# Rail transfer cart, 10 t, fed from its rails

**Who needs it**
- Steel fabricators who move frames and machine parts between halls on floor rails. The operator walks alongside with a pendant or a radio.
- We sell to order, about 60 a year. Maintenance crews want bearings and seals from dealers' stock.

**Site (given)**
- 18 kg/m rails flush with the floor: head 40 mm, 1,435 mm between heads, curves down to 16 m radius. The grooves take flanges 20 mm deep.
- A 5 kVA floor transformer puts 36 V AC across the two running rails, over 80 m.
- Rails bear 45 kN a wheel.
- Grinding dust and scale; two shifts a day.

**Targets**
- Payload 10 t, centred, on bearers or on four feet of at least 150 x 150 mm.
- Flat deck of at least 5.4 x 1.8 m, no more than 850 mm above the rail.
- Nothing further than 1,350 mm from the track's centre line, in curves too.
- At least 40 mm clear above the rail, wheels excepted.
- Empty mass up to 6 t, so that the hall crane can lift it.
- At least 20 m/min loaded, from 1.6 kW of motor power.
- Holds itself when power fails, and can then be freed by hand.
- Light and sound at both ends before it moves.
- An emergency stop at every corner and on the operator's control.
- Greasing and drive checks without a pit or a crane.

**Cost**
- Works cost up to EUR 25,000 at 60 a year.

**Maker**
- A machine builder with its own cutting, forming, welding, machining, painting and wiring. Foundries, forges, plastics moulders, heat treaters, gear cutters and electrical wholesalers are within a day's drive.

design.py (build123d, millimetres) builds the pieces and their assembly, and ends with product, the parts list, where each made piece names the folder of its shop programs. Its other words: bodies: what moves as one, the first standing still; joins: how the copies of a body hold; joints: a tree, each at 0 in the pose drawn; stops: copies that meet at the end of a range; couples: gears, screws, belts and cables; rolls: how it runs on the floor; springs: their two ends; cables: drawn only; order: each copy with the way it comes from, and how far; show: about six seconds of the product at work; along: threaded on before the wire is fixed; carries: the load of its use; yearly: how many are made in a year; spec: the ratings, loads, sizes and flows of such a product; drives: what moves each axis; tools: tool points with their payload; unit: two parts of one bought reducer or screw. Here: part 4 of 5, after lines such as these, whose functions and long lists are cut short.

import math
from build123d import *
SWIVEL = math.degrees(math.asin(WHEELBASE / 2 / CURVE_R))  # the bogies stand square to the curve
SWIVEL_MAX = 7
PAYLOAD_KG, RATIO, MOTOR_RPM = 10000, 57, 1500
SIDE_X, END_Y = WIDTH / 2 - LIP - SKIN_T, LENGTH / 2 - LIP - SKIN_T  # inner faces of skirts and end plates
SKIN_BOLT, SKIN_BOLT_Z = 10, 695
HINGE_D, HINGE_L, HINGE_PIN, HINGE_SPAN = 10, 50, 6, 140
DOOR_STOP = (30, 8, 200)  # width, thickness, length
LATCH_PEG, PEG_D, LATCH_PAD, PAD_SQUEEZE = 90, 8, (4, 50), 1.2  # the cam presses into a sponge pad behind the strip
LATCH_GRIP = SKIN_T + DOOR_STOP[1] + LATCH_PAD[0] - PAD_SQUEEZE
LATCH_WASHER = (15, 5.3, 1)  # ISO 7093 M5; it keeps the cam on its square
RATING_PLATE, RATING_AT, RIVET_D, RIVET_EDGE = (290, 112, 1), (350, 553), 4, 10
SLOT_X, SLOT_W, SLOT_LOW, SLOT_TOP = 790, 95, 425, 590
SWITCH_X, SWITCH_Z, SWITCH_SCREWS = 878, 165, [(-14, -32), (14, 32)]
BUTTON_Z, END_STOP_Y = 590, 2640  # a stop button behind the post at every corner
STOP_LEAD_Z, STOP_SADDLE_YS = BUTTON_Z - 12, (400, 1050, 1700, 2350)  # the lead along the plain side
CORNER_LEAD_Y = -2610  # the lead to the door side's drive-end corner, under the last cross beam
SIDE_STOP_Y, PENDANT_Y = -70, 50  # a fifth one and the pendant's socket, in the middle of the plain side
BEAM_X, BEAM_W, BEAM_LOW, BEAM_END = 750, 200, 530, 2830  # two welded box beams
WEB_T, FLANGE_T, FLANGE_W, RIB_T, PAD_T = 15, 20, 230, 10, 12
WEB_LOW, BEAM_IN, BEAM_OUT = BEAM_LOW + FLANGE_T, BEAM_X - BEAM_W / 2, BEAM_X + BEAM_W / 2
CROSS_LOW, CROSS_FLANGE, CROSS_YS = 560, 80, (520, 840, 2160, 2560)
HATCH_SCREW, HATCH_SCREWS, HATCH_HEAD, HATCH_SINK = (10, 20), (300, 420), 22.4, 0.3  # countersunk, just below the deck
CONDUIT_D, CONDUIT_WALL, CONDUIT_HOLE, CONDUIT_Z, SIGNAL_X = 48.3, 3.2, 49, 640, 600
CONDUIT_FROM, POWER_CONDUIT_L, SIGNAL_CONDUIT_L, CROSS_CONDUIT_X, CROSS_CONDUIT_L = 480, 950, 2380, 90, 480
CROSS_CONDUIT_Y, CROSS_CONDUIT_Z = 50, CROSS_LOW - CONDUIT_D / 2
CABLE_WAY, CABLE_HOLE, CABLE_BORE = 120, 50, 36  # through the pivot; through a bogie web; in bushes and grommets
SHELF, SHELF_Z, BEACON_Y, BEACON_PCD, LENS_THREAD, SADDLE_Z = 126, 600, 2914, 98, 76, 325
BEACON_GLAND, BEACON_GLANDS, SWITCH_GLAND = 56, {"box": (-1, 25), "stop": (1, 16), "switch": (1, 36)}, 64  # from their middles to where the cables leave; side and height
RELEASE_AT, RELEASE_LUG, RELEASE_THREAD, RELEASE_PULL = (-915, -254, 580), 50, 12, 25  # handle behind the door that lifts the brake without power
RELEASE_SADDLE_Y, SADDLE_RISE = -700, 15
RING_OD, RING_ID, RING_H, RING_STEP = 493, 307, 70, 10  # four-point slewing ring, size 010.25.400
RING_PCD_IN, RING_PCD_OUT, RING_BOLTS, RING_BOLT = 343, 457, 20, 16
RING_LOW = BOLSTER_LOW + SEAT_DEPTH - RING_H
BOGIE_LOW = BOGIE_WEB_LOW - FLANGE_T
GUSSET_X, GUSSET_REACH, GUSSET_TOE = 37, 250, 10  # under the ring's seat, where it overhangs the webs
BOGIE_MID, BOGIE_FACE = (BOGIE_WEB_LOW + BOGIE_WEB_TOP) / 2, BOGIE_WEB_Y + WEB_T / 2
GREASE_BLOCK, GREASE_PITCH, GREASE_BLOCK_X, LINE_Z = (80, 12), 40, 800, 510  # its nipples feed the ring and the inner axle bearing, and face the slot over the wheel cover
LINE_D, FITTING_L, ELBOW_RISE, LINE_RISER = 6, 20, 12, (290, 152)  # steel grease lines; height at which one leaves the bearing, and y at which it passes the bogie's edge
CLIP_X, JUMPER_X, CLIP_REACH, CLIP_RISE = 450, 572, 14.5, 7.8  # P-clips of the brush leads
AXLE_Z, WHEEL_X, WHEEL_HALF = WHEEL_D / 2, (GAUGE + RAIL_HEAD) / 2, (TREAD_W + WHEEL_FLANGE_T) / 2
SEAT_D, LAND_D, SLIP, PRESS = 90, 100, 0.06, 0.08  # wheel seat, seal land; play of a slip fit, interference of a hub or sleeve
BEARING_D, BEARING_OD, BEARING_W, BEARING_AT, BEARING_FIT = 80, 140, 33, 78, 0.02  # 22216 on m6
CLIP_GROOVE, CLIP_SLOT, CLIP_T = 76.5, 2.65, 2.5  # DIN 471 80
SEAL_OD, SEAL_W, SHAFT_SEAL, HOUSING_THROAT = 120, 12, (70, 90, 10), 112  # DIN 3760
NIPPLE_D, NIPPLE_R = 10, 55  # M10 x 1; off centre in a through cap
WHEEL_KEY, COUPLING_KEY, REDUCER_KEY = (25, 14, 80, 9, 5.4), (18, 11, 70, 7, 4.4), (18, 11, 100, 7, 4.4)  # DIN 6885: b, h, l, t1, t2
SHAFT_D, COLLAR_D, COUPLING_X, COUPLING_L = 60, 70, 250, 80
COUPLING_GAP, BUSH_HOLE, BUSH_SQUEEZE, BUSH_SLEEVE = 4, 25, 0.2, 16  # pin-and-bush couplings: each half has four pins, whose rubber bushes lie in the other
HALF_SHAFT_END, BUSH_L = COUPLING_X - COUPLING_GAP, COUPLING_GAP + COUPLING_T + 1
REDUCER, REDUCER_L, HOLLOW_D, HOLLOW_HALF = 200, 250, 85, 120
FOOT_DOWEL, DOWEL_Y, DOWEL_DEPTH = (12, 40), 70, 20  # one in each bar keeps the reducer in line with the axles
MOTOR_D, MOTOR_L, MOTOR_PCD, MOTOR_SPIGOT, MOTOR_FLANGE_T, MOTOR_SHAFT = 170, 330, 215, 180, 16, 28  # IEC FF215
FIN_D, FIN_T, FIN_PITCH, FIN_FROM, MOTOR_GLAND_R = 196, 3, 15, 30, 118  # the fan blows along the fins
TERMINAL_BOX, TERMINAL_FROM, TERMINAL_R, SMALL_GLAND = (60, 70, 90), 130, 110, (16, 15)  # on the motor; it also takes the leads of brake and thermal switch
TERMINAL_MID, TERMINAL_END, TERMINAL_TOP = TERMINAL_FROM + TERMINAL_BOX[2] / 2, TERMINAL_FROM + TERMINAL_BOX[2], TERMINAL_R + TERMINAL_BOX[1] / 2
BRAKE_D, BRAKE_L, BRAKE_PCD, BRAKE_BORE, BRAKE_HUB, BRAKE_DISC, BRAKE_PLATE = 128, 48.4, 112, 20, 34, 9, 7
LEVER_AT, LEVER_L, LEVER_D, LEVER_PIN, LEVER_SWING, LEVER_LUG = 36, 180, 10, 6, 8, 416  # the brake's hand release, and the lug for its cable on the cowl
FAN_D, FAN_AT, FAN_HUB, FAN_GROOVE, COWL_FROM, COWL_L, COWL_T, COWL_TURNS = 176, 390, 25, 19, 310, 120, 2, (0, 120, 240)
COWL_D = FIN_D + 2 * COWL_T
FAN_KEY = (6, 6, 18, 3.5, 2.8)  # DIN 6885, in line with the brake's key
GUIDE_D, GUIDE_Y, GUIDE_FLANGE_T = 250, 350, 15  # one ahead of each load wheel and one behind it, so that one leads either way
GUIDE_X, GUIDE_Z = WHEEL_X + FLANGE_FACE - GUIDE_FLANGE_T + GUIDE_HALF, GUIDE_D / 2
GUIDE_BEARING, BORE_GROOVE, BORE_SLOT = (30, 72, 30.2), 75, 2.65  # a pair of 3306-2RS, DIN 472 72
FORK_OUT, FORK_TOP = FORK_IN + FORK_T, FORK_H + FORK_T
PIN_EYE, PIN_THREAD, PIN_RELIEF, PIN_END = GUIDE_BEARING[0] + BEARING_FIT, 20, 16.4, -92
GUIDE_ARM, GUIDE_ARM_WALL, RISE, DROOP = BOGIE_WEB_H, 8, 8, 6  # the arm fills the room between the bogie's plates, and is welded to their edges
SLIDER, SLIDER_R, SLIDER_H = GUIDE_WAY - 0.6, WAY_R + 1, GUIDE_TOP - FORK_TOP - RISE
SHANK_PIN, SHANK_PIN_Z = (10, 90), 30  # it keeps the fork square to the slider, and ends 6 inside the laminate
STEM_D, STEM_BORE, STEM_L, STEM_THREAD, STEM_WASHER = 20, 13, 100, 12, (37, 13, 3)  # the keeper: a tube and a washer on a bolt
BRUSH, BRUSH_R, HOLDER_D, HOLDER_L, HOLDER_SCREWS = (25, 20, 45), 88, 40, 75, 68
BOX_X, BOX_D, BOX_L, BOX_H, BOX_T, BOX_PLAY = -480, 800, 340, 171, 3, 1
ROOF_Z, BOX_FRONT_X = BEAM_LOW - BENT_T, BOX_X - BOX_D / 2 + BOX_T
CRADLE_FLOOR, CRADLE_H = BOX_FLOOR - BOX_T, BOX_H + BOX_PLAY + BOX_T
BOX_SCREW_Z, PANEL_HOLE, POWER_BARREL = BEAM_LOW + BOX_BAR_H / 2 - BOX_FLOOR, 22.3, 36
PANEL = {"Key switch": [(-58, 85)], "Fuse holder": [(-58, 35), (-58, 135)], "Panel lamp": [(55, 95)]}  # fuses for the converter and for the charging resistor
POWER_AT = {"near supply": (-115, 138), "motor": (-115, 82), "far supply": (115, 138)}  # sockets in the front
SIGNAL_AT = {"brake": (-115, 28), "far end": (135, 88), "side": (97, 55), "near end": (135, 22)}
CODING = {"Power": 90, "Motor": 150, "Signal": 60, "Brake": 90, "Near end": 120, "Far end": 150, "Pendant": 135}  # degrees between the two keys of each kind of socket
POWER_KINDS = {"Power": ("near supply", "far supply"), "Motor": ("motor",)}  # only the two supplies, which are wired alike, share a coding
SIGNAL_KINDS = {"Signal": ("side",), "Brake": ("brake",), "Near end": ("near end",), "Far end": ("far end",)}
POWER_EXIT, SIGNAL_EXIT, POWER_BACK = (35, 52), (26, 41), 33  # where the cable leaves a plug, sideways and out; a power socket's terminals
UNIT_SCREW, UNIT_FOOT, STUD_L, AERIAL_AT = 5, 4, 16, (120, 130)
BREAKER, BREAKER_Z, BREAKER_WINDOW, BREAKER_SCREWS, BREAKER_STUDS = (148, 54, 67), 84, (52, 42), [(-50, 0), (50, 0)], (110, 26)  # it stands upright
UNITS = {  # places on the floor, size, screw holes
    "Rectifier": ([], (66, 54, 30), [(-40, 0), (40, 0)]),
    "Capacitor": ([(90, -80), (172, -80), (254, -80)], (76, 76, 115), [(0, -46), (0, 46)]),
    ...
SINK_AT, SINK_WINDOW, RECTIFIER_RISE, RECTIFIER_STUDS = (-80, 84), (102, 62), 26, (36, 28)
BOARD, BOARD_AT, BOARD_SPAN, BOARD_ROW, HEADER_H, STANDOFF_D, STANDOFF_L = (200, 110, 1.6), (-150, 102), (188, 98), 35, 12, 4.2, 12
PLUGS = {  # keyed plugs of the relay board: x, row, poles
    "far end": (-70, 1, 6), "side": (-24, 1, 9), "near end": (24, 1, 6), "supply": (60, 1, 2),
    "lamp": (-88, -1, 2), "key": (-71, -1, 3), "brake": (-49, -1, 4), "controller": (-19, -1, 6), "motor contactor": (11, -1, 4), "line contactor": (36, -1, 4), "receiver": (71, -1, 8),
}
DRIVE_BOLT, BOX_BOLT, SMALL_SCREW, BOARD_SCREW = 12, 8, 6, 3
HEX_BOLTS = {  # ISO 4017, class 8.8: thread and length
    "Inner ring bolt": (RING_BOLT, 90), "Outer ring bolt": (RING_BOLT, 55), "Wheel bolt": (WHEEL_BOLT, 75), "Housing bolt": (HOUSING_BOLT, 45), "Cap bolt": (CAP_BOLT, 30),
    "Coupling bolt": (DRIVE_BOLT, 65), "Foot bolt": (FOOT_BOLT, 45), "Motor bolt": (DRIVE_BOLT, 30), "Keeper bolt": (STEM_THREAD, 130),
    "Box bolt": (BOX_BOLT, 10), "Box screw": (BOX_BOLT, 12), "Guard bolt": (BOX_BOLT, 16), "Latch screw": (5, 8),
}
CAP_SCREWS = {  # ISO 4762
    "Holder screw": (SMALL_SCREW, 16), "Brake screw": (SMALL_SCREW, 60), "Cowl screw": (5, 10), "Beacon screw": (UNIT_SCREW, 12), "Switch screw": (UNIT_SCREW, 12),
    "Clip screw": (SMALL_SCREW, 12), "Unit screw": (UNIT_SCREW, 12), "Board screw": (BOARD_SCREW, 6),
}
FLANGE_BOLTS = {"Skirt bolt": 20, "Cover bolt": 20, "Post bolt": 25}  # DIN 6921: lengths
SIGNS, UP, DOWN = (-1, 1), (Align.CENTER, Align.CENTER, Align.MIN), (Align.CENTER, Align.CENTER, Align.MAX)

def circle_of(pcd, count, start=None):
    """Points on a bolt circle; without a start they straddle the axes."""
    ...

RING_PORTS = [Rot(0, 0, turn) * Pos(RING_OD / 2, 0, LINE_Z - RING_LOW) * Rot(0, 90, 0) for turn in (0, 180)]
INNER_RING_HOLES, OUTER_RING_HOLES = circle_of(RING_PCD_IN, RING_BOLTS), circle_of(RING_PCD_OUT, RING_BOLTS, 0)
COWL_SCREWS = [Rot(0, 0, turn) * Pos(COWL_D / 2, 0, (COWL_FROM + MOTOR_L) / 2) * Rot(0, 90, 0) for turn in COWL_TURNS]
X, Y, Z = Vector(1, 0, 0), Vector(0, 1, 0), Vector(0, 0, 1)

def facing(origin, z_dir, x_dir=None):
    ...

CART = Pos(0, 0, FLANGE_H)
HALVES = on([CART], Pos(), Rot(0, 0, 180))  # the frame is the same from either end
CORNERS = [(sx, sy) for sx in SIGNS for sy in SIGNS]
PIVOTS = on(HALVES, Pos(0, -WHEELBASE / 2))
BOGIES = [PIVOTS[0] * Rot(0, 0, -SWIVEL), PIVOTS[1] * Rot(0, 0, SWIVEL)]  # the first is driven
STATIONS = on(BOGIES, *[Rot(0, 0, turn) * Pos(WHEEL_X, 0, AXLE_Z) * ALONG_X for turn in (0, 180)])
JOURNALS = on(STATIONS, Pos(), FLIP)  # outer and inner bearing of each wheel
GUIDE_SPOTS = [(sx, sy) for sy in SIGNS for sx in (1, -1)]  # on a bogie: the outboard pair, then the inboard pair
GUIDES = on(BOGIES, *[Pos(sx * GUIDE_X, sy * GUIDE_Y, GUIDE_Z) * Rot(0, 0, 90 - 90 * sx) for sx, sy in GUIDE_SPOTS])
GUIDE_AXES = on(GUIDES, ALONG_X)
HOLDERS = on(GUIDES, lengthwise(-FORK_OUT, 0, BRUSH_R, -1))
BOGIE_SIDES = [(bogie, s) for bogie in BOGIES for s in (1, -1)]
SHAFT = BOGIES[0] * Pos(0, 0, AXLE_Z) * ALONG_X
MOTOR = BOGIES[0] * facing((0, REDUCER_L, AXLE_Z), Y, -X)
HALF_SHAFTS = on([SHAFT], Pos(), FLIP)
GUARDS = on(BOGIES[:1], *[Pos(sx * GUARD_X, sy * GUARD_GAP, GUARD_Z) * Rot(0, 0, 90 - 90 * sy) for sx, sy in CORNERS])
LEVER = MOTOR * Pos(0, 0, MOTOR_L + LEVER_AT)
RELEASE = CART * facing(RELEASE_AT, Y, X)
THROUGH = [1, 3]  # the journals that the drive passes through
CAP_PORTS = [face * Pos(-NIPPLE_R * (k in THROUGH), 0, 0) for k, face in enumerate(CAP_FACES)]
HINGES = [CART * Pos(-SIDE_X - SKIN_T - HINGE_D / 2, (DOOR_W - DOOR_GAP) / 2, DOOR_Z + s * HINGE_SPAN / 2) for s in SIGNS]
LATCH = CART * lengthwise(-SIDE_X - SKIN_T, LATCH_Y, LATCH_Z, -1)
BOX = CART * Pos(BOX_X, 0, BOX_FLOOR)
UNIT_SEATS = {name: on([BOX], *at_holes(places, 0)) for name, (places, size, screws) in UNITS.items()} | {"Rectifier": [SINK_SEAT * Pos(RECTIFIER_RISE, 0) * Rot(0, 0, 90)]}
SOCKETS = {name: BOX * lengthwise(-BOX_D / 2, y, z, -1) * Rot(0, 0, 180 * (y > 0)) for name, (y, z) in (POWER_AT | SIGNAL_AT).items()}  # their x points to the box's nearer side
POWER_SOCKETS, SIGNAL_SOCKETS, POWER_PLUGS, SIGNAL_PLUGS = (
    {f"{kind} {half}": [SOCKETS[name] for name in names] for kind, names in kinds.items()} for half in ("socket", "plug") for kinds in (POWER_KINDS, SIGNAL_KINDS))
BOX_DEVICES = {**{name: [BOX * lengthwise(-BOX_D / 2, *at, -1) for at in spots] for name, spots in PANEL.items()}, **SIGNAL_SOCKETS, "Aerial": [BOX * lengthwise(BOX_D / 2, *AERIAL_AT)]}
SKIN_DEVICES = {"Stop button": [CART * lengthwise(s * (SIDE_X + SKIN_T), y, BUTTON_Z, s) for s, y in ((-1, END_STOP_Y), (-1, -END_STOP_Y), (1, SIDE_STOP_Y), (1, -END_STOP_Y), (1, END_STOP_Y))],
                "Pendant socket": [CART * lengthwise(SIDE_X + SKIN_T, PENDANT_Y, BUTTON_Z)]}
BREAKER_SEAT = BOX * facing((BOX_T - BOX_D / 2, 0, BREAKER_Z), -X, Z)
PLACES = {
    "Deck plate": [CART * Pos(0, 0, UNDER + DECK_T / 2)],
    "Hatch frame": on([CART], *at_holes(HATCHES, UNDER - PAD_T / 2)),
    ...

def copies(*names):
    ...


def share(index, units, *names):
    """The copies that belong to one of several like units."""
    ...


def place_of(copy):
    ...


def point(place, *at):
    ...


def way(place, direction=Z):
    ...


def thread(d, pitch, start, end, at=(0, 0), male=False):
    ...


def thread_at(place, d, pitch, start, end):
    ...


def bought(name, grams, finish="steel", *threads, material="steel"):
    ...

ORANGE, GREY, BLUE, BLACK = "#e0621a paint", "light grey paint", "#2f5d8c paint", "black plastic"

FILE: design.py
MADE = [
    ("mild steel S235", ORANGE, ["Diaphragm", "Stiffener", "Cross beam", "Bolster rib", "Swivel stop", "End beam", "Rib", "End bar", "Outrigger", "Corner hanger", "Skirt hanger", "Post pad",
                                 "Buffer tube", "Buffer cap", "Power conduit", "Signal conduit", "Cross conduit", "Beacon shelf", "Box roof", "Roof hanger", "Box bar", "Release lug",
                                 "Door skirt", "Plain skirt", "End plate", "Post plate", "Post", "Post cap", "Door", "Door stop", "Cover bar", "Bar cap", "Cover stub", "Cover pad", "Wheel cover",
                                 "Guide tube", "Guide lid", "Outer leg", "Inner leg", "Fork bridge", "Shaft guard", "Guard end", "Grease block"]),
    ("structural steel S355", ORANGE, ["Deck plate", "Main web", "Main flange", "Bolster web", "Bolster plate", "Trunnion", "Bogie top", "Bogie bottom", "Bogie web", "Bogie gusset", "Bogie end",
                                       "Cheek", "Guide arm", "Reducer seat", "Fork shank", "Hatch lid", "Hatch frame"]),
    ("mild steel S235", GREY, ["Box body", "Box front", "Box back", "Box cradle", "Box guide"]),
    ("mild steel S235", "zinc steel", ["Clamp ring", "Guide sleeve", "Keeper tube"]),
    ("steel C45", "steel", ["Wheel hub", "Axle spacer", "Coupling half", "Guide wheel"]),
    ("steel C45", ORANGE, ["Blind cap", "Through cap", "Guide pin"]),
    ("alloy steel 42CrMo4", "steel", ["Drive axle", "Idle axle", "Half shaft"]),
    ("alloy steel 42CrMo4", "steel", ["Wheel"]),
    ("ductile iron", ORANGE, ["Bearing housing"]),
    ("phenolic laminate", "#7a4a22 plastic", ["Insulating sleeve", "Insulating washer", "Bolt tube", "Slider"]),
    ("spring steel", "blackened steel", ["Collector spring"]),
    ("stainless steel 304", "stainless steel", ["Rating plate"]),
    ("aluminium 6063-T6", "aluminium", ["Heat sink"]),
    ("FR4", "green plastic", ["Relay board"]),
]
SLEWING = f"four-point ball slewing bearing {RING_ID} x {RING_OD} x {RING_H}, sealed, no teeth"
ROLLERS = f"spherical roller bearing 22216, {BEARING_D} x {BEARING_OD} x {BEARING_W}"
BALLS = "double-row ball bearing 3306-2RS, {} x {} x {}".format(*GUIDE_BEARING)
# The guide wheels steer against the differential, so it has only a light drag and no locking ramps.
# The drag leaves some drive and brake to an empty cart that has one wheel off the rail
GEARS = f"foot-mounted bevel-helical reducer {RATIO} : 1 with bevel differential, 100 N m drag washer, 1500 N m, oil bath, two hollow shafts {SHAFT_D}"
DC_MOTOR = f"finned DC motor 36 V 1.6 kW 55 A with thermal switch, {MOTOR_RPM} rpm, flange FF{MOTOR_PCD}"
BRAKE = f"spring-applied brake 16 N m with hand release, 24 V 30 W, bore {BRAKE_BORE}, {BRAKE_D} x {BRAKE_L}"
PULL = f"pull cable with T-handle, M{RELEASE_THREAD} guide and {RELEASE_PULL} stroke"
COLLECTOR = "sprung brush holder with insulating body and copper-graphite brush {} x {}, 60 A".format(*BRUSH)
HINGE = f"weld-on drop-profile hinge {HINGE_D} x {HINGE_L}"
QUARTER_TURN = "flat quarter-turn cabinet latch with handle"
BEACON = "LED warning beacon with sounder and screw-on dome, 24 V 6 W"
BARREL, NOSE, PLUG_RING = thread(22, 1.5, 0, -13, male=True), thread(24, 1.5, 18, 10, male=True), thread(24, 1.5, 10, 18)
BOUGHT = {
    **{name: {"bought": f"ISO4017 M{d}x{length}"} for name, (d, length) in HEX_BOLTS.items()},
    **{name: {"bought": f"ISO4762 M{d}x{length}"} for name, (d, length) in CAP_SCREWS.items()},
    **{name: bought(f"hex flange bolt M{SKIN_BOLT} x {length}, class 8.8, zinc plated, DIN 6921", 15 + 0.6 * length, "zinc steel", thread(SKIN_BOLT, 1.5, -3, -length, male=True))
       for name, length in FLANGE_BOLTS.items()},
    "Stud": {"bought": f"STUD M{UNIT_SCREW}x{STUD_L}"},
    "Stud nut": {"bought": f"ISO7040 M{UNIT_SCREW}"},
    "Coupling nut": {"bought": f"ISO7040 M{DRIVE_BOLT}"},
    "Lock nut": {"bought": f"ISO7040 M{PIN_THREAD}"},
    **{name: {"bought": f"ISO2338 {d}x{length}"} for name, (d, length) in (("Foot dowel", FOOT_DOWEL), ("Shank pin", SHANK_PIN))},
    "Hatch screw": {"bought": "ISO10642 M{}x{}".format(*HATCH_SCREW)},
    "Pin washer": {"bought": f"ISO7089 M{PIN_THREAD}"},
    "Keeper washer": bought("large washer ISO 7093 M12, {} x {} x {}".format(*STEM_WASHER), 22, "zinc steel"),
    "Rivet": {**bought(f"ISO 15977 blind rivet {RIVET_D} x 10, aluminium", 0.6, "aluminium", material="aluminium"), "set": True},
    "Standoff": {"bought": f"STANDOFF M{BOARD_SCREW}x{STANDOFF_L}"},
    **{name: bought("parallel key DIN6885 A {} x {} x {}, steel C45".format(*key), round(0.0074 * math.prod(key[:3])))
       for name, key in (("Wheel key", WHEEL_KEY), ("Coupling key", COUPLING_KEY), ("Reducer key", REDUCER_KEY))},
    "Axle circlip": {**bought(f"shaft circlip DIN 471 {BEARING_D} x {CLIP_T}, groove {CLIP_GROOVE} x {CLIP_SLOT}", 28, "blackened steel", material="spring steel"), "flexible": True},
    "Bore circlip": {**bought(f"bore circlip DIN 472 {GUIDE_BEARING[1]} x 2.5, groove {BORE_GROOVE} x {BORE_SLOT}", 18, "blackened steel", material="spring steel"), "flexible": True},
    "Fan circlip": {**bought(f"shaft circlip DIN 471 {BRAKE_BORE} x 1.2, groove {FAN_GROOVE} x 1.3", 1.3, "blackened steel", material="spring steel"), "flexible": True},
    **{name: bought("DIN 71412 A grease nipple, M10 x 1", 6, "zinc steel", thread(NIPPLE_D, 1, 0, -5.5, male=True)) for name in ("Grease nipple", "Guide nipple", "Block nipple")},
    **{name: bought(f"{form} compression fitting M10 x 1 for a {LINE_D} mm grease line, 100 bar", grams, "zinc steel", thread(NIPPLE_D, 1, 0, -7, male=True))
       for name, form, grams in (("Block fitting", "straight", 16), ("Ring fitting", "straight", 16), ("Line elbow", "elbow", 38))},
    "Slewing inner ring": bought(SLEWING, 22000),
    "Slewing outer ring": bought(SLEWING, 27000, "steel", *[thread(RING_BOLT, 2, 0, 32, at) for at in OUTER_RING_HOLES], *[thread_at(port, NIPPLE_D, 1, 0, -9) for port in RING_PORTS]),
    "Axle bearing inner": bought(ROLLERS, 1350),
    "Axle bearing outer": bought(ROLLERS, 750),
    "Guide bearing inner": bought(BALLS, 330),
    "Guide bearing outer": bought(BALLS, 200),
    "Housing seal": bought(f"rotary shaft seal {LAND_D} x {SEAL_OD} x {SEAL_W}, type A, nbr", 91, "black rubber", material="rubber NBR"),
    "Shaft seal": bought("rotary shaft seal {} x {} x {}, type A, nbr".format(*SHAFT_SEAL), 55, "black rubber", material="rubber NBR"),
    "Coupling bush": bought(f"rubber coupling bush {DRIVE_BOLT} x {BUSH_HOLE} x {BUSH_L} with steel sleeve", 26, "black rubber", material="rubber NBR"),
    "Reducer housing": bought(GEARS, 58000, BLUE, *[thread_at(facing((x, REDUCER_L, z), Y), DRIVE_BOLT, 1.75, 0, -18) for x, z in circle_of(MOTOR_PCD, 4)], material="cast iron"),
    "Reducer output": bought(GEARS, 9000),
    "Reducer side shaft": bought(GEARS, 2500),
    "Reducer input": bought(GEARS, 7500),
    "Motor stator": bought(DC_MOTOR, 31000, BLUE, *[thread(SMALL_SCREW, 1, MOTOR_L, MOTOR_L - 16, at) for at in circle_of(BRAKE_PCD, 3, 270)],
                           *[thread_at(place, 5, 0.8, -COWL_T, -COWL_T - 10) for place in COWL_SCREWS]),
    "Motor rotor": bought(DC_MOTOR, 17000),
    "Fan": bought(f"motor fan {FAN_D}, bore {BRAKE_BORE} with keyway {FAN_KEY[0]}", 150, BLACK, material="PP"),
    "Fan cowl": bought(f"fan cowl {COWL_D} x {COWL_L} with cable lug", 1800, BLUE),
    "Brake coil": bought(BRAKE, 1718),
    "Brake plate": bought(BRAKE, 626),
    "Brake disc": bought(BRAKE, 255, "dark grey paint"),
    "Brake lever": bought(BRAKE, 190, "zinc steel"),
    "Release guide": bought(PULL, 45, "zinc steel", thread(RELEASE_THREAD, 1.75, 0, -40, male=True)),
    "Release handle": bought(PULL, 40, "red plastic"),
    "Brush holder": bought(COLLECTOR, 260, BLACK, material="bakelite"),
    "Carbon brush": bought(COLLECTOR, 90, "dark grey paint", material="copper"),
    "Breaker": bought("two-pole circuit breaker 125 A 80 V AC, panel mounted", 520, BLACK, *[thread(UNIT_SCREW, 0.8, 0, -12, at) for at in BREAKER_SCREWS], material="bakelite"),
    "Rectifier": bought("bridge rectifier module 200 A 400 V", 300, BLACK, material="bakelite"),
    "Capacitor": bought("electrolytic capacitor 47 mF 80 V, 40 A ripple, with screw terminals and clamp", 680, "dark blue plastic", material="aluminium"),
    "Contactor": bought("contactor 150 A 80 V with a mirror break contact, coil 24 V 10 W", 650, BLACK, material="bakelite"),
    "Resistor": bought("aluminium-housed resistor 2.2 ohm, 2 kJ pulse", 180, "aluminium", material="aluminium"),
    "Charging resistor": bought("self-protecting PTC charging resistor 4.7 ohm 60 V in an aluminium housing, cuts off at 120 C or after 600 J", 120, "aluminium", material="aluminium"),
    "Controller": bought("four-quadrant PWM motor controller 18 to 60 V, 70 A, 150 A peak, with supply current limit, ramps, brake chopper and brake output", 1700, "aluminium", material="aluminium"),
    "Converter": bought("DC-DC converter 18 to 75 V in, 24 V 4.2 A out", 480, "aluminium", material="aluminium"),
    "Receiver": bought("radio remote receiver 24 V 3 W with 6 A stop relay", 500, "yellow plastic", material="ABS"),
    "Aerial": bought("whip aerial 433 MHz for a 22 mm hole", 30, BLACK, BARREL, material="PA6"),
    "Stop button": bought("emergency stop button 22 mm, 40 mm head, twist release", 35, "red plastic", BARREL, material="PA6"),
    "Key switch": bought("key selector switch 22 mm, three positions", 60, "chrome", BARREL, material="zinc"),
    "Fuse holder": bought("panel fuse holder 22 mm with a 5 A slow fuse", 15, BLACK, BARREL, material="PA6"),
    "Panel lamp": bought("LED pilot lamp 22 mm, 24 V 0.5 W", 15, "green plastic", BARREL, material="PC"),
    **{f"{kind} socket": bought(f"ten-pole panel socket 22 mm, keys {CODING[kind]} degrees apart, 24 V 5 A", 30, "chrome", BARREL, NOSE, material="zinc") for kind in ("Pendant", *SIGNAL_KINDS)},
    "Pendant cap": bought("bridging cap for a ten-pole socket, 24 V 5 A", 25, "chrome", PLUG_RING, material="zinc"),
    **{f"{kind} plug": bought(f"ten-pole elbow plug with cable clamp, keys {CODING[kind]} degrees apart, 24 V 5 A", 50, "chrome", PLUG_RING, material="zinc") for kind in SIGNAL_KINDS},
    **{f"{kind} socket": bought(f"two-pole panel socket 36 mm, keys {CODING[kind]} degrees apart, 80 V 125 A", 140, "chrome", thread(POWER_BARREL, 1.5, 0, -13, male=True),
                                thread(40, 1.5, 24, 8, male=True), material="zinc") for kind in POWER_KINDS},
    "Socket nut": bought(f"panel nut M{POWER_BARREL} x 1.5", 22, "zinc steel", thread(POWER_BARREL, 1.5, 0, 6)),
    **{f"{kind} plug": bought(f"two-pole elbow plug with cable clamp, keys {CODING[kind]} degrees apart, 80 V 125 A", 220, "chrome", thread(40, 1.5, 8, 24), material="zinc") for kind in POWER_KINDS},
    "Contact block": bought("fixing ring with terminal block for 22 mm devices, 24 V 6 A", 30, BLACK, thread(22, 1.5, 0, -14), material="PA6"),
    "Grommet": bought(f"rubber grommet for a {CABLE_HOLE} hole in {WEB_T} plate", 35, "black rubber", material="rubber EPDM"),
    "Conduit bush": bought(f"push-in end bush for {CONDUIT_D} conduit", 10, "black rubber", material="rubber EPDM"),
    "Cable clip": bought("cushioned cable clip 10 mm for an M6 screw", 9, "zinc steel"),
    "Cable saddle": bought("self-adhesive nylon cable clip 8 mm", 4, BLACK, material="PA6"),
    "Beacon base": bought(BEACON, 260, BLACK, thread(LENS_THREAD, 2, 50, 42), material="ABS"),
    "Beacon lens": bought(BEACON, 90, "#4a0c08 plastic", thread(LENS_THREAD, 2, 50, 43, male=True), material="PC"),
    "Limit switch": bought("roller lever limit switch 24 V 3 A, normally closed, IP67", 280, "dark grey paint", *[thread(UNIT_SCREW, 0.8, 0, 12, (-x, y)) for x, y in SWITCH_SCREWS], material="zinc"),
    "Hinge pin half": bought(HINGE, 18, ORANGE),
    "Hinge socket half": bought(HINGE, 10, ORANGE),
    "Latch body": bought(QUARTER_TURN, 110, "chrome", thread(22, 1.5, 0, 0.2 - LATCH_GRIP, male=True), material="zinc"),
    "Latch handle": bought(QUARTER_TURN, 85, "chrome", thread(5, 0.8, -3 - LATCH_GRIP, 8 - LATCH_GRIP), material="zinc"),
    "Latch cam": bought("latch cam 45 x 3 with square hole", 20, "zinc steel"),
    "Latch washer": bought("large washer ISO 7093 M5, {} x {} x {}".format(*LATCH_WASHER), 1.2, "zinc steel"),
    "Latch pad": bought(f"self-adhesive EPDM foam strip {DOOR_STOP[0]} x {LATCH_PAD[0]}", 1, "black rubber", material="foam"),
    "Latch nut": bought("panel nut M22 x 1.5", 10, "zinc steel", thread(22, 1.5, 0, 5)),
}
PIECES = {name: {"folder": name.lower().replace(" ", "_"), "material": material, "finish": finish} for material, finish, names in MADE for name in names} | BOUGHT

# What moves as one
BOGIE_NAMES, DRIVEN_NAMES, IDLE_NAMES = ("drive bogie", "idle bogie"), ("drive axle 1", "drive axle 2"), ("idle axle 1", "idle axle 2")
COLLECTORS, PER_BOGIE = len(GUIDES), len(GUIDE_SPOTS)
BOGIE_PIECES = ["Slewing outer ring", "Outer ring bolt", "Bogie top", "Bogie bottom", "Bogie web", "Bogie gusset", "Bogie end", "Cheek", "Grommet", "Cover bar", "Bar cap", "Cover stub", "Cover pad",
                "Wheel cover", "Cover bolt", "Guide arm", "Guide tube", "Guide lid", "Guide nipple", "Cable clip", "Clip screw", "Bearing housing", "Housing seal", "Axle bearing outer", "Cap bolt",
                "Grease nipple", "Line elbow", "Grease block", "Block nipple", "Block fitting", "Ring fitting", "Housing bolt"]
WHEEL_PIECES = ["Wheel key", "Wheel hub", "Insulating sleeve", "Insulating washer", "Wheel", "Bolt tube", "Clamp ring", "Wheel bolt", "Axle spacer", "Axle bearing inner", "Axle circlip"]
FORK_PIECES = ["Guide bearing inner", "Guide pin", "Guide sleeve", "Pin washer", "Outer leg", "Inner leg", "Fork bridge", "Fork shank", "Slider", "Shank pin", "Keeper tube", "Keeper washer", "Keeper bolt",
               "Brush holder", "Carbon brush", "Holder screw"]
AXLES, OUTPUTS, CAPS = copies("Drive axle", "Idle axle"), copies("Reducer output", "Reducer side shaft"), copies("Blind cap")
for k, cap in zip(THROUGH, copies("Through cap")):
    CAPS.insert(k, cap)
BODIES = {
    "frame": copies("Deck plate"),
    "drive bogie": share(0, 2, *BOGIE_PIECES) + CAPS[:4] + copies("Shaft seal", "Reducer housing", "Reducer seat", "Foot dowel", "Foot bolt", "Motor stator", "Motor bolt",
                                                                  "Brake coil", "Brake plate", "Brake screw", "Fan cowl", "Cowl screw", "Shaft guard", "Guard end", "Guard bolt"),
    "idle bogie": share(1, 2, *BOGIE_PIECES) + CAPS[4:],
    **{name: [AXLES[k], OUTPUTS[k], *share(k, 4, *WHEEL_PIECES), *share(k, 2, "Half shaft", "Reducer key", "Coupling bush", "Coupling bolt", "Coupling nut"), *copies("Coupling half", "Coupling key")[k::2]]
       for k, name in enumerate(DRIVEN_NAMES)},
    "rotor": copies("Motor rotor", "Reducer input", "Brake disc", "Fan", "Fan circlip"),
    **{name: [AXLES[2 + k]] + share(2 + k, 4, *WHEEL_PIECES) for k, name in enumerate(IDLE_NAMES)},
    **{f"collector {k + 1}": share(k, COLLECTORS, *FORK_PIECES) + [f"Lock nut-{k + 1}"] for k in range(COLLECTORS)},
    **{f"guide wheel {k + 1}": share(k, COLLECTORS, "Guide wheel", "Guide bearing outer", "Bore circlip") for k in range(COLLECTORS)},
    "door": copies("Door", "Hinge socket half", "Latch body", "Latch nut"),
    "latch": copies("Latch handle", "Latch cam", "Latch washer", "Latch screw"),
    "brake lever": copies("Brake lever"),
    "release": copies("Release handle"),
}


def joined(first, second, how="weld"):
    """Joins two lists of copies, or all copies of two pieces, sharing them out evenly."""
    first, second = (copies(side) if isinstance(side, str) else side for side in (first, second))
    count = max(len(first), len(second))
    return [[first[k * len(first) // count], second[k * len(second) // count], how] for k in range(count)]


INNER_WEBS, OUTER_WEBS = copies("Main web")[:2], copies("Main web")[2:]
SIDE_RIBS, END_RIBS = copies("Rib")[:4], copies("Rib")[4:]
CROSS_BEAMS, FLANGES, SADDLES = copies("Cross beam"), copies("Coupling half"), copies("Cable saddle")
JOINS = [  # welds are MAG fillets; what carries the skin is welded from inside only. Bolts without a lock nut are set with threadlocker
    *[join for name in ("Main web", "Stiffener", "Cross beam", "Bolster web", "Diaphragm", "End beam", "Rib", "End bar", "Outrigger", "Corner hanger", "Skirt hanger", "Post pad", "Hatch frame")
      for join in joined("Deck plate", name)],
    *[join for web in INNER_WEBS for name in ("Cross beam", "Bolster web") for join in joined(name, [web])],
    *joined("Diaphragm", INNER_WEBS), *joined("Main flange", INNER_WEBS), *joined("Main flange", OUTER_WEBS), *joined("Bolster plate", "Bolster web"), *joined("Swivel stop", "Bolster plate"),
    *[join for flange in copies("Main flange") for join in joined("Bolster plate", [flange])],
    *[join for web in OUTER_WEBS for join in joined("End beam", [web])],
    *joined(SIDE_RIBS, OUTER_WEBS), *joined(SIDE_RIBS, "Post pad"), *joined(END_RIBS, "End beam"), *joined(END_RIBS, "End bar"), *joined("Outrigger", OUTER_WEBS), *joined("Trunnion", OUTER_WEBS),
    *joined("Buffer tube", "End bar"), *joined("Buffer cap", "Buffer tube"), *joined("Beacon shelf", "End beam"), *joined("Bolster rib", "Bolster plate"),
    *joined("Bolster rib", copies("Bolster web")[::2]), *joined("Bolster rib", copies("Bolster web")[1::2]), *joined("Release lug", OUTER_WEBS[:1]),
    *joined("Box roof", ["Main flange-1"]), *joined("Roof hanger", CROSS_BEAMS[-1:]), *joined("Roof hanger", "Box roof"), *joined("Box bar", "Box roof"), *joined("Box guide", "Box cradle"),
    *joined("Power conduit", CROSS_BEAMS[:8:4]), *joined("Power conduit", CROSS_BEAMS[1::4]), *joined("Signal conduit", CROSS_BEAMS[:8]), *joined("Cross conduit", CROSS_BEAMS[-1:]),
    *joined("Post", "Post plate"), *joined("Post cap", "Post"), *joined("Door stop", "Door skirt"), *joined("Hinge pin half", "Door skirt"), *joined("Hinge socket half", "Door"),
    *joined("Bogie web", "Bogie top"), *joined("Bogie web", "Bogie bottom"), *joined("Bogie end", "Bogie top"), *joined("Bogie end", "Bogie bottom"), *joined("Cheek", "Bogie bottom"),
    *joined("Cover bar", "Bogie end"), *joined("Bar cap", "Cover bar"), *joined("Cover stub", "Cover bar"), *joined("Cover pad", "Cover stub"),
    *[join for name in ("Bogie web", "Bogie top", "Bogie bottom") for join in joined("Guide arm", name)], *joined("Bogie gusset", "Bogie web"), *joined("Bogie gusset", "Bogie top"),
    *joined("Guide tube", "Guide arm"), *joined("Guide lid", "Guide tube"), *joined("Reducer seat", ["Bogie bottom-1"]), *joined("Grease block", "Bogie top"),
    *joined("Outer leg", "Fork bridge"), *joined("Inner leg", "Fork bridge"), *joined("Fork shank", "Fork bridge"), *joined("Box front", "Box body"), *joined("Box back", "Box body"), *joined("Guard end", "Shaft guard"),
    *joined("Insulating sleeve", "Wheel hub", "press"), *joined("Insulating sleeve", "Wheel", "press"),
    *joined(SADDLES[:2], "End plate", "glue"), *joined(SADDLES[2:3], ["Main flange-1"], "glue"), *joined(SADDLES[3:7], OUTER_WEBS[1:], "glue"), *joined(SADDLES[7:9], "Main flange", "glue"), *joined(SADDLES[9:], CROSS_BEAMS[3:4], "glue"), *joined("Latch pad", "Door stop", "glue"),
    *joined("Wheel hub", AXLES, "press"), *joined("Axle bearing inner", AXLES, "press"), *joined("Housing seal", "Bearing housing", "press"), *joined("Shaft seal", "Through cap", "press"),
    *joined(FLANGES[:2], AXLES[:2], "press"), *joined(FLANGES[2:], "Half shaft", "press"),
    *joined("Coupling bush", [FLANGES[k] for k in (2, 0, 3, 1)], "press"), *joined("Stud", "Box body", "press"), *joined("Standoff", "Box body", "press"),
    *joined("Foot dowel", "Reducer seat", "press"), *joined("Shank pin", "Fork shank", "press"), *joined("Slider", "Fork shank", "glue"), *joined("Fan", "Motor rotor", "press"),
    *joined("Guide bearing outer", "Guide wheel", "press"), *joined("Conduit bush", copies("Power conduit", "Signal conduit", "Cross conduit"), "press"), *joined("Grommet", "Bogie web", "snap"),
    *joined("Axle circlip", AXLES, "snap"), *joined("Bore circlip", "Guide wheel", "snap"), *joined("Fan circlip", "Motor rotor", "snap"),
]


def joint(name, kind, body, moves, place, axis=Z, **more):
    return {"name": name, "type": kind, "on": body, "moves": moves, "at": point(place), "axis": way(place, axis), **more}


SWIVELS = [("drive swivel", -SWIVEL), ("idle swivel", SWIVEL)]
DOOR_SWING = 179

JOINTS = [  # the swivels have no drive: the flanges of the leading guide wheels steer them
    *[joint(name, "hinge", "frame", body, bogie * Pos(0, 0, RING_LOW + RING_H / 2), range=[-SWIVEL_MAX - pose, SWIVEL_MAX - pose]) for (name, pose), body, bogie in zip(SWIVELS, BOGIE_NAMES, BOGIES)],
    joint("travel", "hinge", "drive bogie", DRIVEN_NAMES[0], STATIONS[0]),
    joint("second wheel", "hinge", "drive bogie", DRIVEN_NAMES[1], STATIONS[1], -Z),
    joint("motor", "hinge", "drive bogie", "rotor", MOTOR),
    *[joint(name, "hinge", "idle bogie", name, station) for name, station in zip(IDLE_NAMES, STATIONS[2:])],
    *[joint(f"collector {k + 1}", "slide", BOGIE_NAMES[k // PER_BOGIE], f"collector {k + 1}", guide * Pos(0, 0, FORK_TOP + SLIDER_H / 2), range=[0, RISE])
      for k, guide in enumerate(GUIDES)],  # on level rails; where they dip, a wheel drops by DROOP more, until its keeper washer meets the lid
    *[joint(f"guide wheel {k + 1}", "hinge", f"collector {k + 1}", f"guide wheel {k + 1}", axis) for k, axis in enumerate(GUIDE_AXES)],
    joint("door", "hinge", "frame", "door", HINGES[0], -Z, range=[0, DOOR_SWING], after={"latch": 90}, holds_by="hand"),
    joint("latch", "hinge", "door", "latch", LATCH, -Z, range=[0, 90], holds_by=["Latch pad-1", "Latch cam-1"]),
    joint("release", "slide", "frame", "release", RELEASE, range=[0, RELEASE_PULL], holds_by="hand"),  # the brake's springs draw it back
    joint("brake lever", "hinge", "drive bogie", "brake lever", LEVER, X, range=[0, LEVER_SWING]),
]
STOPS = [
    *[{"joint": name, "at": s * SWIVEL_MAX - pose, "between": [f"Bogie top-{k + 1}", stop]} for k, (name, pose) in enumerate(SWIVELS) for s, stop in zip(SIGNS, share(k, 2, "Swivel stop"))],
    *[{"joint": f"collector {k + 1}", "at": RISE, "between": share(k, COLLECTORS, "Slider", "Guide lid")} for k in range(COLLECTORS)],
    {"joint": "door", "at": 0, "between": ["Door-1", "Door stop-1"]},
]


# Order of assembly. The frame lies on its deck, so what comes from -z is lowered onto it.
def put(what, direction=None, travel=0, **more):
    what = copies(what) if isinstance(what, str) and what[0] != "@" else [what] if isinstance(what, str) else what
    return [{"put": what, **({} if direction is None else {"from": list(direction), "travel": travel}), **more}]


def fit(what, travel, axis=Z):
    """Each copy comes in along an axis of its own; those that come the same way share a step."""
    steps = {}
    for copy in copies(what) if isinstance(what, str) else what:
        steps.setdefault(tuple(way(place_of(copy), axis)), []).append(copy)
    return [step for direction, some in steps.items() for step in put(some, direction, travel)]


def sides(what, travel, axis=X):
    """Each copy comes from the side, or the end, at which it stands."""
    what = copies(what) if isinstance(what, str) else what
    return [step for s in SIGNS for step in put([copy for copy in what if s * place_of(copy).position.dot(axis) > 0], s * axis, travel)]


def reach_in(name, travel):
    """Fasteners of the drive line come up beside the shaft, and then go in along it."""
    beside = lambda place: math.copysign(70, (place.position - SHAFT.position).dot(Vector(way(BOGIES[0], Y))))
    return [{"put": [copy], "path": [way(place, travel * Z), way(BOGIES[0], beside(place) * Y), [0, 0, -250]]} for copy, place in zip(copies(name), PLACES[name])]


def group(name, direction, travel, *steps):
    return [{"group": name, "steps": sum(steps, [])}, *put("@" + name, direction, travel)]


def frame_steps():
    return [
        put("Deck plate"), put("Hatch frame", -Z, 30), put("Stiffener", -Z, 100), put("Cross beam", -Z, 250), put("Bolster web", -Z, 250), sides(INNER_WEBS, 400), sides("Diaphragm", 400), sides(OUTER_WEBS, 200),
        *[put([copy], way(place_of(copy)), 2500) for copy in copies("Power conduit", "Signal conduit")], put("Cross conduit", -Z, 60), fit("End beam", 200), sides("Trunnion", 200),
        put("Rib", -Z, 250), put("Outrigger", -Z, 250), put("Bolster rib", -Z, 150), put("Bolster plate", -Z, 40), put("Main flange", -Z, 30), put("Swivel stop", -Z, 30),
        sides("Post pad", 30), fit("Beacon shelf", 100, -Z), fit("End bar", 30), sides("Corner hanger", 30), put("Skirt hanger", -Z, 30), fit("Buffer tube", 30), fit("Buffer cap", 30),
        put("Release lug", -X, 40), put("Roof hanger", -Z, 40), group("roof", -Z, 50, put("Box roof"), put("Box bar", Z, 30)),
    ]


def bogie_steps(k):
    own, out = lambda *names: share(k, 2, *names), lambda s: way(BOGIES[k], s * X)
    each_side = lambda name: [step for s, side in ((1, 2 * k), (-1, 2 * k + 1)) for step in put(share(side, 4, name), out(s), 30)]
    out_end, guides = way(BOGIES[k], -Y), range(PER_BOGIE * k, PER_BOGIE * (k + 1))
    return [
        put(own("Bogie top")), put(own("Bogie web"), -Z, 30), put(own("Bogie gusset"), -Z, 90),
        *[group(f"guide {j + 1}", -Z, 150, put([f"Guide tube-{j + 1}"]), fit([f"Guide arm-{j + 1}"], 30, -Z)) for j in guides],
        put(own("Bogie bottom"), -Z, 30), each_side("Bogie end"), put(own("Cheek"), -Z, 30), put("Reducer seat", -Z, 30) if k == 0 else [], put(own("Guide lid", "Grease block"), Z, 30),
        each_side("Cover bar"), each_side("Cover stub"), each_side("Cover pad"), fit(own("Bar cap"), 20),
        put(own("Grommet")[:1], out_end, 30), put(own("Grommet")[1:], way(BOGIES[k], Y), 30), fit(own("Cable clip"), 30), fit(own("Clip screw"), 20), fit(own("Guide nipple", "Block nipple", "Block fitting"), 10),
        *[group(f"collector {j + 1}", -Z, 200, *collector_steps(j)) for j in guides], put(own("Keeper tube"), Z, 110), put(own("Keeper washer"), Z, 10), put(own("Keeper bolt"), Z, 140),
    ]


def journal_steps(j):
    own, out = lambda *names: share(j, 8, *names), way(JOURNALS[j])
    shaft_end = 420 if j in THROUGH else 80
    return [
        group(f"housing {j + 1}", out, shaft_end + 20, put(own("Bearing housing")), fit(own("Housing seal"), 20)),
        put(own("Axle bearing inner", "Axle bearing outer"), out, shaft_end), put(own("Axle circlip"), out, shaft_end),
        group(f"cap {j + 1}", out, shaft_end, put([CAPS[j]]), fit([f"Shaft seal-{THROUGH.index(j) + 1}"], 20, -Z)) if j in THROUGH else put([CAPS[j]], out, 20),
        put(own("Cap bolt"), out, 40), put([f"{('Grease nipple', 'Line elbow')[j % 2]}-{j // 2 + 1}"], out, 10),
    ]


def wheel_set_steps(k):
    own, out = lambda *names: share(k, 4, *names), way(STATIONS[k])
    return [
        put([AXLES[k]]), fit(own("Wheel key"), 20), put(own("Wheel hub"), out, 170), put(own("Insulating washer")[:1], out, 150), put(own("Insulating sleeve"), out, 150), put(own("Wheel"), out, 170),
        put(own("Insulating washer")[1:], out, 120), put(own("Bolt tube"), out, 80), put(own("Clamp ring"), out, 110), put(own("Wheel bolt"), out, 100), put(own("Axle spacer"), out, 80),
        *journal_steps(2 * k), *journal_steps(2 * k + 1),
        *([fit([f"Coupling key-{k + 1}"], 20), fit([f"Coupling half-{k + 1}"], 90, -Z)] if k < 2 else []),
    ]


def drive_steps():
    return [
        put(copies("Reducer housing", "Reducer output", "Reducer side shaft", "Reducer input")),
        *[group(f"half shaft {k + 1}", way(shaft), 130, put([f"Half shaft-{k + 1}"]), fit([f"Reducer key-{k + 1}", f"Coupling key-{k + 3}"], 20), fit([f"Coupling half-{k + 3}"], 90, -Z))
          for k, shaft in enumerate(HALF_SHAFTS)],
        put(copies("Motor stator", "Motor rotor"), way(MOTOR), 70), fit("Motor bolt", 360), put(copies("Brake disc", "Brake plate", "Brake coil", "Brake lever"), way(MOTOR), 100), fit("Brake screw", 70),
        fit("Fan", 40), fit("Fan circlip", 10), fit("Fan cowl", 130), fit("Cowl screw", 15),
    ]


def collector_steps(k):
    own, out = lambda *names: share(k, COLLECTORS, *names), way(GUIDE_AXES[k])
    return [
        put(own("Fork bridge")), put(own("Fork shank"), Z, 30), put(own("Outer leg", "Inner leg"), -Z, 30), put(own("Slider"), Z, 70), fit(own("Shank pin"), 110),
        group(f"guide wheel {k + 1}", -Z, 220, put(own("Guide wheel")), *[put(own("Guide bearing inner", "Guide bearing outer")[j::2], out, 80) for j in range(2)],
              put(own("Bore circlip"), out, 50), fit(own("Guide sleeve"), 50, -Z)),
        put(own("Guide pin"), out, 170), fit(own("Pin washer"), 40), fit([f"Lock nut-{k + 1}"], 40), put(own("Brush holder", "Carbon brush"), way(HOLDERS[k]), 30), fit(own("Holder screw"), 20),
        put(own("Collector spring"), Z, 60),
    ]


BOX_BLOCKS, SKIN_BLOCKS = copies("Contact block")[:len(copies(*BOX_DEVICES))], copies("Contact block")[len(copies(*BOX_DEVICES)):]


def box_steps():
    """The box is fitted out and wired on the bench."""
    return [
        put("Box body"), fit("Stud", 20, -Z), fit("Standoff", 20, -Z), put("Box front", -X, 30), put("Box back", X, 30), put("Heat sink", X, 30), put("Rectifier", -X, 40),
        put("Breaker", path=[[40, 0, 0], [0, 0, 200]]), put(copies("Unit screw")[:-2], path=[[-20, 0, 0], [0, 0, 170]]), fit(copies("Unit screw")[-2:], 20),
        fit(copies(*BOX_DEVICES), 20), fit(BOX_BLOCKS, 15, -Z), fit(copies(*POWER_SOCKETS), 40), fit("Socket nut", 35),
        put(copies(*[name for name in UNITS if name != "Rectifier"]), Z, 180), fit("Stud nut", 180), fit("Relay board", 170), fit("Board screw", 170),
    ]


def door_side_steps():
    """The hinges are welded on with the door wedged in its opening."""
    return [
        put("Door skirt"), put("Door stop", X, 20), put("Latch pad", X, 20), put("Door", -X, 20), put(copies("Hinge pin half", "Hinge socket half"), -X, 20), put("Rating plate", -X, 20), fit("Rivet", 20),
        put(copies("Latch body", "Latch handle"), -X, 30), fit("Latch nut", 20), fit("Latch cam", 10, -Z), fit("Latch washer", 10), fit("Latch screw", 15),
        fit(copies("Stop button")[:2], 20), fit(SKIN_BLOCKS[:2], 15, -Z),
    ]


ORDER = sum([
    group("frame", None, 0, *frame_steps()), fit("Conduit bush", 20),
    put(copies("Slewing inner ring", "Slewing outer ring"), -Z, 30), fit("Inner ring bolt", 100), fit("Ring fitting", 10),
    *[group(BOGIE_NAMES[k], -Z, 200, *bogie_steps(k)) for k in range(2)], fit("Outer ring bolt", 450),
    *[group(f"wheel set {k + 1}", -Z, 300, *wheel_set_steps(k)) for k in range(4)], fit("Housing bolt", 50),
    fit("Foot dowel", 30), group("drive", -Z, 300, *drive_steps()), fit("Foot bolt", 250), reach_in("Coupling bush", 26), reach_in("Coupling bolt", 66), reach_in("Coupling nut", 25),
    *[group(f"guard {k + 1}", way(guard, Y), 160, put([f"Shaft guard-{k + 1}"]), *[put([end], way(guard, s * X), 20) for s, end in zip(SIGNS, share(k, 4, "Guard end"))]) for k, guard in enumerate(GUARDS)],
    fit("Guard bolt", 290),
    group("cradle", -Z, 50, put("Box cradle"), put("Box guide", Z, 30)), fit("Box bolt", 20), put(copies("Release guide", "Release handle"), Y, 45), fit(SADDLES[2:], 20),
    group("box", -X, BOX_D + 80, *box_steps()), fit("Box screw", 20), fit(copies(*POWER_PLUGS), 30), fit(copies(*SIGNAL_PLUGS), 20),
    put(copies("Beacon base", "Beacon lens"), -Z, 30), fit("Beacon screw", 170),
    *[group(f"end {k + 1}", way(HALVES[k], -Y), 130, put([f"End plate-{k + 1}"]), fit([f"Limit switch-{k + 1}"], 20), fit(share(k, 2, "Switch screw"), 20), fit([f"Cable saddle-{k + 1}"], 20)) for k in range(2)],
    group("door side", -X, 70, *door_side_steps()),
    group("plain side", X, 70, put("Plain skirt"), fit(copies(*SKIN_DEVICES)[2:], 20), fit(SKIN_BLOCKS[2:], 15, -Z), fit("Pendant cap", 20)), fit("Skirt bolt", 30),
    *[group(f"post {k + 1}", sx * X, 30, put([f"Post plate-{k + 1}"]), put([f"Post-{k + 1}"], sx * X, 30), put([f"Post cap-{k + 1}"], Z, 30)) for k, (sx, sy) in enumerate(CORNERS)], fit("Post bolt", 30),
    *[put([f"Wheel cover-{k + 1}"], way(bogie, s * X), 30) for k, (bogie, s) in enumerate(BOGIE_SIDES)], fit("Cover bolt", 30),
    put("Hatch lid", Z, 30), fit("Hatch screw", 30),
], [])


# Cables. Each runs straight from corner to corner
BEND = 3.6  # radius at a corner, in cable diameters
POWER_D, MOTOR_CABLE_D, CONTROL_D, SIDE_CABLE_D, WIRE_D, THIN_D, PULL_D = 10, 17, 8, 10, 5, 3, 6
PANEL_BACK, SOCKET_BACK = BOX_T - BOX_D / 2 + 44, POWER_BACK - BOX_D / 2
LANES = {"near supply": (-243, -232), "motor": (-212,), "brake": (-257,), "far supply": (243, 232), "near end": (195,), "side": (211,)}  # y of the cables on the cradle's floor
RED, BLUE_WIRE, SHEATH, CONTROL = "red rubber", "blue rubber", "black rubber", "grey plastic"


def leg(body, place, *points):
    return [(body, (place * Pos(*at)).position) for at in points]


def cable(d, finish, *legs):
    stops = sum(legs, [])
    heading = [(b - a).normalized() for (_, a), (_, b) in zip(stops, stops[1:])]
    through = [(*stops[0], heading[0])]
    for (body, corner), before, after in zip(stops[1:], heading, heading[1:]):
        reach = BEND * d * math.tan(math.radians(before.get_angle(after)) / 2)
        through += [(body, corner - before * reach, before), (body, corner + after * reach, after)] if reach > 1 else [(body, corner, after)]
    through.append((*stops[-1], heading[-1]))
    return {"d": d, "finish": finish, "through": [[body, [round(v, 2) for v in at], [round(v, 4) for v in along]] for body, at, along in through]}


def in_box(*points):
    return leg("frame", BOX, *points)


def terminal(name, x, y, rise, copy=0):
    return tuple((BOX.inverse() * UNIT_SEATS[name][copy] * Pos(x, y, UNITS[name][1][2] + rise)).position)


def plug(name):
    x, row, _ = PLUGS[name]
    return BOARD_AT[0] + x, BOARD_AT[1] + row * BOARD_ROW, STANDOFF_L + BOARD[2] + HEADER_H - BOX_T


def wire(d, finish, *points):
    return cable(d, finish, in_box(*points))


def link(d, finish, start, end, height, *via):
    """A wire that rises from one terminal in the box and comes down on another."""
    return wire(d, finish, start, *[(x, y, height) for x, y, *_ in (start, *via, end)], end)


def outlet(name, rise=0):
    """Where a cable leaves its plug on the box's front."""
    sideways, out = POWER_EXIT if name in POWER_AT else SIGNAL_EXIT
    return tuple((CART.inverse() * SOCKETS[name] * Pos(sideways, 0, out)).position + rise * Z)


def along_box(name, d, x, core=0, rise=0):
    """Down behind the box, along the floor of its cradle and up to its plug."""
    lane, floor, (front, side, z) = LANES[name][core], CRADLE_FLOOR + d / 2, outlet(name, rise)
    return leg("frame", CART, (x, lane, floor), (BOX_X - 40, lane, floor), (BOX_FRONT_X + 60, lane, z), (front, lane, z), (front, side, z))


def over_pivot(k, start, lane, name, d, core=0, rise=0):
    """From a corner inside bogie k up through its slewing ring, and along the power conduit to the box."""
    inward, height = (1, -1)[k], CONDUIT_Z + lane[1]
    return (leg(BOGIE_NAMES[k], BOGIES[k], start) + leg("frame", PIVOTS[k], (1.6 * lane[0], start[1], height), (lane[0], 130, height))
            + leg("frame", CART, (inward * lane[0], LANES[name][core], height)) + along_box(name, d, inward * lane[0], core, rise))


STUD_X, STUD_Z = GUIDE_X - FORK_OUT - HOLDER_L, GUIDE_Z + BRUSH_R


def brush_lead(k):
    """From an outboard brush to its bogie's supply plug."""
    (bogie, s), end, lie = BOGIE_SIDES[k], k // 2, -BOGIE_FACE - CLIP_RISE
    core = int(s * (1, -1)[end] > 0)  # one for each rail
    return cable(POWER_D, SHEATH, leg(f"collector {PER_BOGIE * end + k % 2 + 1}", bogie, (s * STUD_X, -GUIDE_Y, STUD_Z), (s * (STUD_X - 60), -GUIDE_Y, STUD_Z)),
                 leg(BOGIE_NAMES[end], bogie, *[(s * x, y, BOGIE_MID) for x, y in ((STUD_X - 60, lie), (CLIP_X, lie), (300, lie), (130, -GUSSET_REACH), (10, -GUSSET_REACH))]),
                 over_pivot(end, (s * 10, -15, BOGIE_MID), (s * 10, -5), ("near supply", "far supply")[end], POWER_D, core, (6, -6)[core != end]))


def jumper(k):
    """From an inboard brush to the outboard one on the same rail."""
    (bogie, s), first = BOGIE_SIDES[k], PER_BOGIE * (k // 2) + k % 2 + 1
    ends = [leg(f"collector {number}", bogie, *[(s * (STUD_X + 7), y, STUD_Z + up) for up in (8, 60)]) for number, y in ((first + 2, GUIDE_Y), (first, -GUIDE_Y))]
    return cable(POWER_D, SHEATH, ends[0], leg(BOGIE_NAMES[k // 2], bogie, *[(s * JUMPER_X, y, BOGIE_LOW - CLIP_RISE) for y in (190, -190)]), ends[1][::-1])


def grease_lines(k):
    """From the slewing ring and from the inner axle bearing to the block on that side."""
    (bogie, s), body, (low, edge) = BOGIE_SIDES[k], BOGIE_NAMES[k // 2], LINE_RISER
    x, _, z = (bogie.inverse() * CAP_PORTS[2 * k + 1] * Pos(-FITTING_L, 0, ELBOW_RISE)).position
    end = s * (GREASE_BLOCK_X - FLANGE_T / 2 - FITTING_L)
    return [cable(LINE_D, "zinc steel", leg(body, bogie, (s * (RING_OD / 2 + FITTING_L), 0, LINE_Z), (end, 0, LINE_Z))),
            cable(LINE_D, "zinc steel", leg(body, bogie, (x, 0, z), (x, 0, low), (x, s * edge, low), (x, s * edge, LINE_Z), (x, s * GREASE_PITCH, LINE_Z), (end, s * GREASE_PITCH, LINE_Z)))]


def end_leads(k, *way_to_box):
    """From the limit switch and the stop button to the beacon's terminals, and from there along the signal conduit to the box."""
    gland, switch_y = {name: (SLOT_X + s * BEACON_GLAND, -BEACON_Y, SHELF_Z - z) for name, (s, z) in BEACON_GLANDS.items()}, 15 - END_Y
    return [cable(CONTROL_D, CONTROL, leg("frame", HALVES[k], (SWITCH_X, switch_y, SWITCH_Z + SWITCH_GLAND), (SWITCH_X, switch_y, SADDLE_Z + 30), (SWITCH_X, -BEACON_Y, SADDLE_Z + 110),
                                          (SWITCH_X, *gland["switch"][1:]), gland["switch"])),
            cable(WIRE_D, CONTROL, leg("frame", HALVES[k], (SKIN_BACK, -END_STOP_Y, BUTTON_Z), (SKIN_BACK - 35, -END_STOP_Y, BUTTON_Z), (SKIN_BACK - 35, *gland["stop"][1:]), gland["stop"])),
            cable(CONTROL_D, CONTROL, leg("frame", HALVES[k], gland["box"], (SIGNAL_X, *gland["box"][1:]), (SIGNAL_X, -BEACON_Y, CONDUIT_Z), (SIGNAL_X, 120 - CONDUIT_FROM, CONDUIT_Z)), *way_to_box)]


def across(name, d, y, x):
    """Through the cross conduit, and round the aerial to the box's far side."""
    return leg("frame", CART, (x, CROSS_CONDUIT_Y + y, CROSS_CONDUIT_Z), (x, LANES[name][0], CROSS_CONDUIT_Z)) + along_box(name, d, x)


def breaker_stud(line, pole, rise=0):
    return tuple((BOX.inverse() * BREAKER_SEAT * Pos(line * BREAKER_STUDS[0] / 2 + rise, pole * BREAKER_STUDS[1] / 2, -BREAKER[2] - 10)).position)


def supply_wire(name, pole, rise, x, dip=0):
    (y, z), stud = POWER_AT[name], breaker_stud(1, pole, rise)
    return wire(POWER_D, SHEATH, (SOCKET_BACK, y, z + rise), (x, y, z + rise + dip), (x, stud[1], stud[2] + dip), stud)


def panel_lead(d, name, socket, height, *via):
    """From behind the box's front to the relay board."""
    y, z = SIGNAL_AT.get(name) or PANEL[name][0]
    return wire(d, CONTROL, (PANEL_BACK, y, z), (PANEL_BACK + 25, y, z), *[(*at[:2], height) for at in (*via, plug(socket))], plug(socket))


def bus(finish, y):
    """From the bridge along the capacitors' terminals, on which its lugs lie."""
    lugs = [terminal("Capacitor", x, y, 4 + POWER_D / 2, copy) for copy in (2, 1, 0) for x in (15, -15)]
    ends = [terminal("Rectifier", math.copysign(RECTIFIER_STUDS[0] / 2, y), -RECTIFIER_STUDS[1] / 2, 4), *lugs]
    return [wire(POWER_D, finish, *pair) for pair in zip(ends[::2], ends[1::2])]


SKIN_BACK, CROSS_END, FAR_END = SIDE_X - 44, CROSS_CONDUIT_X + CROSS_CONDUIT_L + 45, outlet("far end")
CORNER_LEAD = [(SKIN_BACK, -END_STOP_Y, STOP_LEAD_Z), (SKIN_BACK - 42, -END_STOP_Y, STOP_LEAD_Z), (SKIN_BACK - 42, CORNER_LEAD_Y, BEAM_LOW - SADDLE_RISE),
               (600, CORNER_LEAD_Y, BEAM_LOW - SADDLE_RISE), (500, CORNER_LEAD_Y, CROSS_LOW - SADDLE_RISE)]  # its plain side's half; the other mirrors it
AC_STUDS = [terminal("Rectifier", s * RECTIFIER_STUDS[0] / 2, RECTIFIER_STUDS[1] / 2, 4) for s in SIGNS]
(FUSE_Y, FUSE_Z), (CHARGE_Y, CHARGE_Z) = PANEL["Fuse holder"]
CHARGE_TAP, (CHARGE_IN, CHARGE_OUT) = breaker_stud(-1, -1, 9), (terminal("Charging resistor", x, 0, 6) for x in (-25, 25))
MOTOR_OUT, MOTOR_Z = [terminal("Controller", -65, y, 6) for y in (-31, -15)], POWER_AT["motor"][1]
MOTOR_IN, MOTOR_FEED = (terminal("Contactor", 0, y, 12) for y in (20, -20))
LINE_IN, LINE_OUT = (terminal("Contactor", 0, y, 12, 1) for y in (20, -20))
CABLES = [
    # on the cart
    *[lead(k) for k in range(4) for lead in (brush_lead, jumper)],
    cable(MOTOR_CABLE_D, SHEATH, leg("drive bogie", BOGIES[0], *[(0, REDUCER_L + y, AXLE_Z + MOTOR_GLAND_R) for y in (105, 45)], (0, REDUCER_L + 20, BOGIE_MID - 7)),
          over_pivot(0, (0, 5, BOGIE_MID - 7), (0, 8), "motor", MOTOR_CABLE_D)),
    cable(CONTROL_D, CONTROL, leg("drive bogie", BOGIES[0], *[(0, REDUCER_L + TERMINAL_MID, z) for z in (AXLE_Z + TERMINAL_TOP + SMALL_GLAND[1], BOGIE_MID + 10)]),
          over_pivot(0, (0, 30, BOGIE_MID + 10), (0, -12), "brake", CONTROL_D)),
    cable(WIRE_D, CONTROL, leg("drive bogie", MOTOR, (0, MOTOR_GLAND_R, TERMINAL_END + SMALL_GLAND[1]), *[(0, r, MOTOR_L + 21) for r in (MOTOR_GLAND_R, BRAKE_D / 2)])),
    cable(PULL_D, BLACK, leg("brake lever", LEVER, (0, LEVER_L, LEVER_D / 2)), leg("drive bogie", MOTOR, (0, LEVER_L, LEVER_LUG + 4), (0, LEVER_L, LEVER_LUG + 230)),
          leg("frame", CART, *[(x, RELEASE_SADDLE_Y, BEAM_LOW - SADDLE_RISE) for x in (-BEAM_X / 1.5, RELEASE_AT[0])]), leg("frame", RELEASE, (0, 0, -150)), leg("release", RELEASE, (0, 0, -30))),
    *end_leads(0, leg("frame", CART, (CROSS_END, -120, CROSS_CONDUIT_Z), (CROSS_END, CROSS_CONDUIT_Y - 8, CROSS_CONDUIT_Z)), across("near end", CONTROL_D, -8, 35)),
    *end_leads(1, leg("frame", CART, (-SIGNAL_X, CONDUIT_FROM - 120, FAR_END[2]), (FAR_END[0], CONDUIT_FROM - 120, FAR_END[2]), FAR_END)),
    cable(WIRE_D, CONTROL, leg("frame", CART, *[(SKIN_BACK - x, y, BUTTON_Z + 12) for x, y in ((0, SIDE_STOP_Y), (25, SIDE_STOP_Y), (25, PENDANT_Y), (0, PENDANT_Y))])),
    cable(WIRE_D, CONTROL, leg("frame", CART, *[(x, y, STOP_LEAD_Z) for x, y in ((SKIN_BACK, SIDE_STOP_Y), (BEAM_OUT + SADDLE_RISE, SIDE_STOP_Y), (BEAM_OUT + SADDLE_RISE, END_STOP_Y), (SKIN_BACK, END_STOP_Y))])),
    cable(WIRE_D, CONTROL, leg("frame", CART, *[(s * x, y, z) for s in (1, -1) for x, y, z in CORNER_LEAD[::s]])),
    cable(SIDE_CABLE_D, CONTROL, leg("frame", CART, *[(x, CROSS_CONDUIT_Y + 8, z) for x, z in ((SKIN_BACK, BUTTON_Z - 8), (SKIN_BACK - 42, BUTTON_Z - 8), (SKIN_BACK - 42, BEAM_LOW - 30),
                                                                                              (BEAM_IN, BEAM_LOW - 30), (SIGNAL_X, CROSS_CONDUIT_Z))]), across("side", SIDE_CABLE_D, 8, 48)),
    *[line for k in range(len(BOGIE_SIDES)) for line in grease_lines(k)],
    # in the box: power
    supply_wire("near supply", -1, 6, -280), supply_wire("near supply", 1, -6, -280), supply_wire("far supply", 1, 6, -280), supply_wire("far supply", -1, -6, -262, -20),
    wire(POWER_D, SHEATH, breaker_stud(-1, -1), (-110, *breaker_stud(-1, -1)[1:]), (-110, 0, 150), (*LINE_IN[:2], 150), LINE_IN),
    wire(POWER_D, SHEATH, LINE_OUT, (*LINE_OUT[:2], 150), (270, -25, 150), (320, *AC_STUDS[1][1:]), AC_STUDS[1]),
    wire(POWER_D, SHEATH, breaker_stud(-1, 1), (-260, *breaker_stud(-1, 1)[1:]), (-200, 36, 20), (190, 36, 20), (285, -25, 45), (320, *AC_STUDS[0][1:]), AC_STUDS[0]),
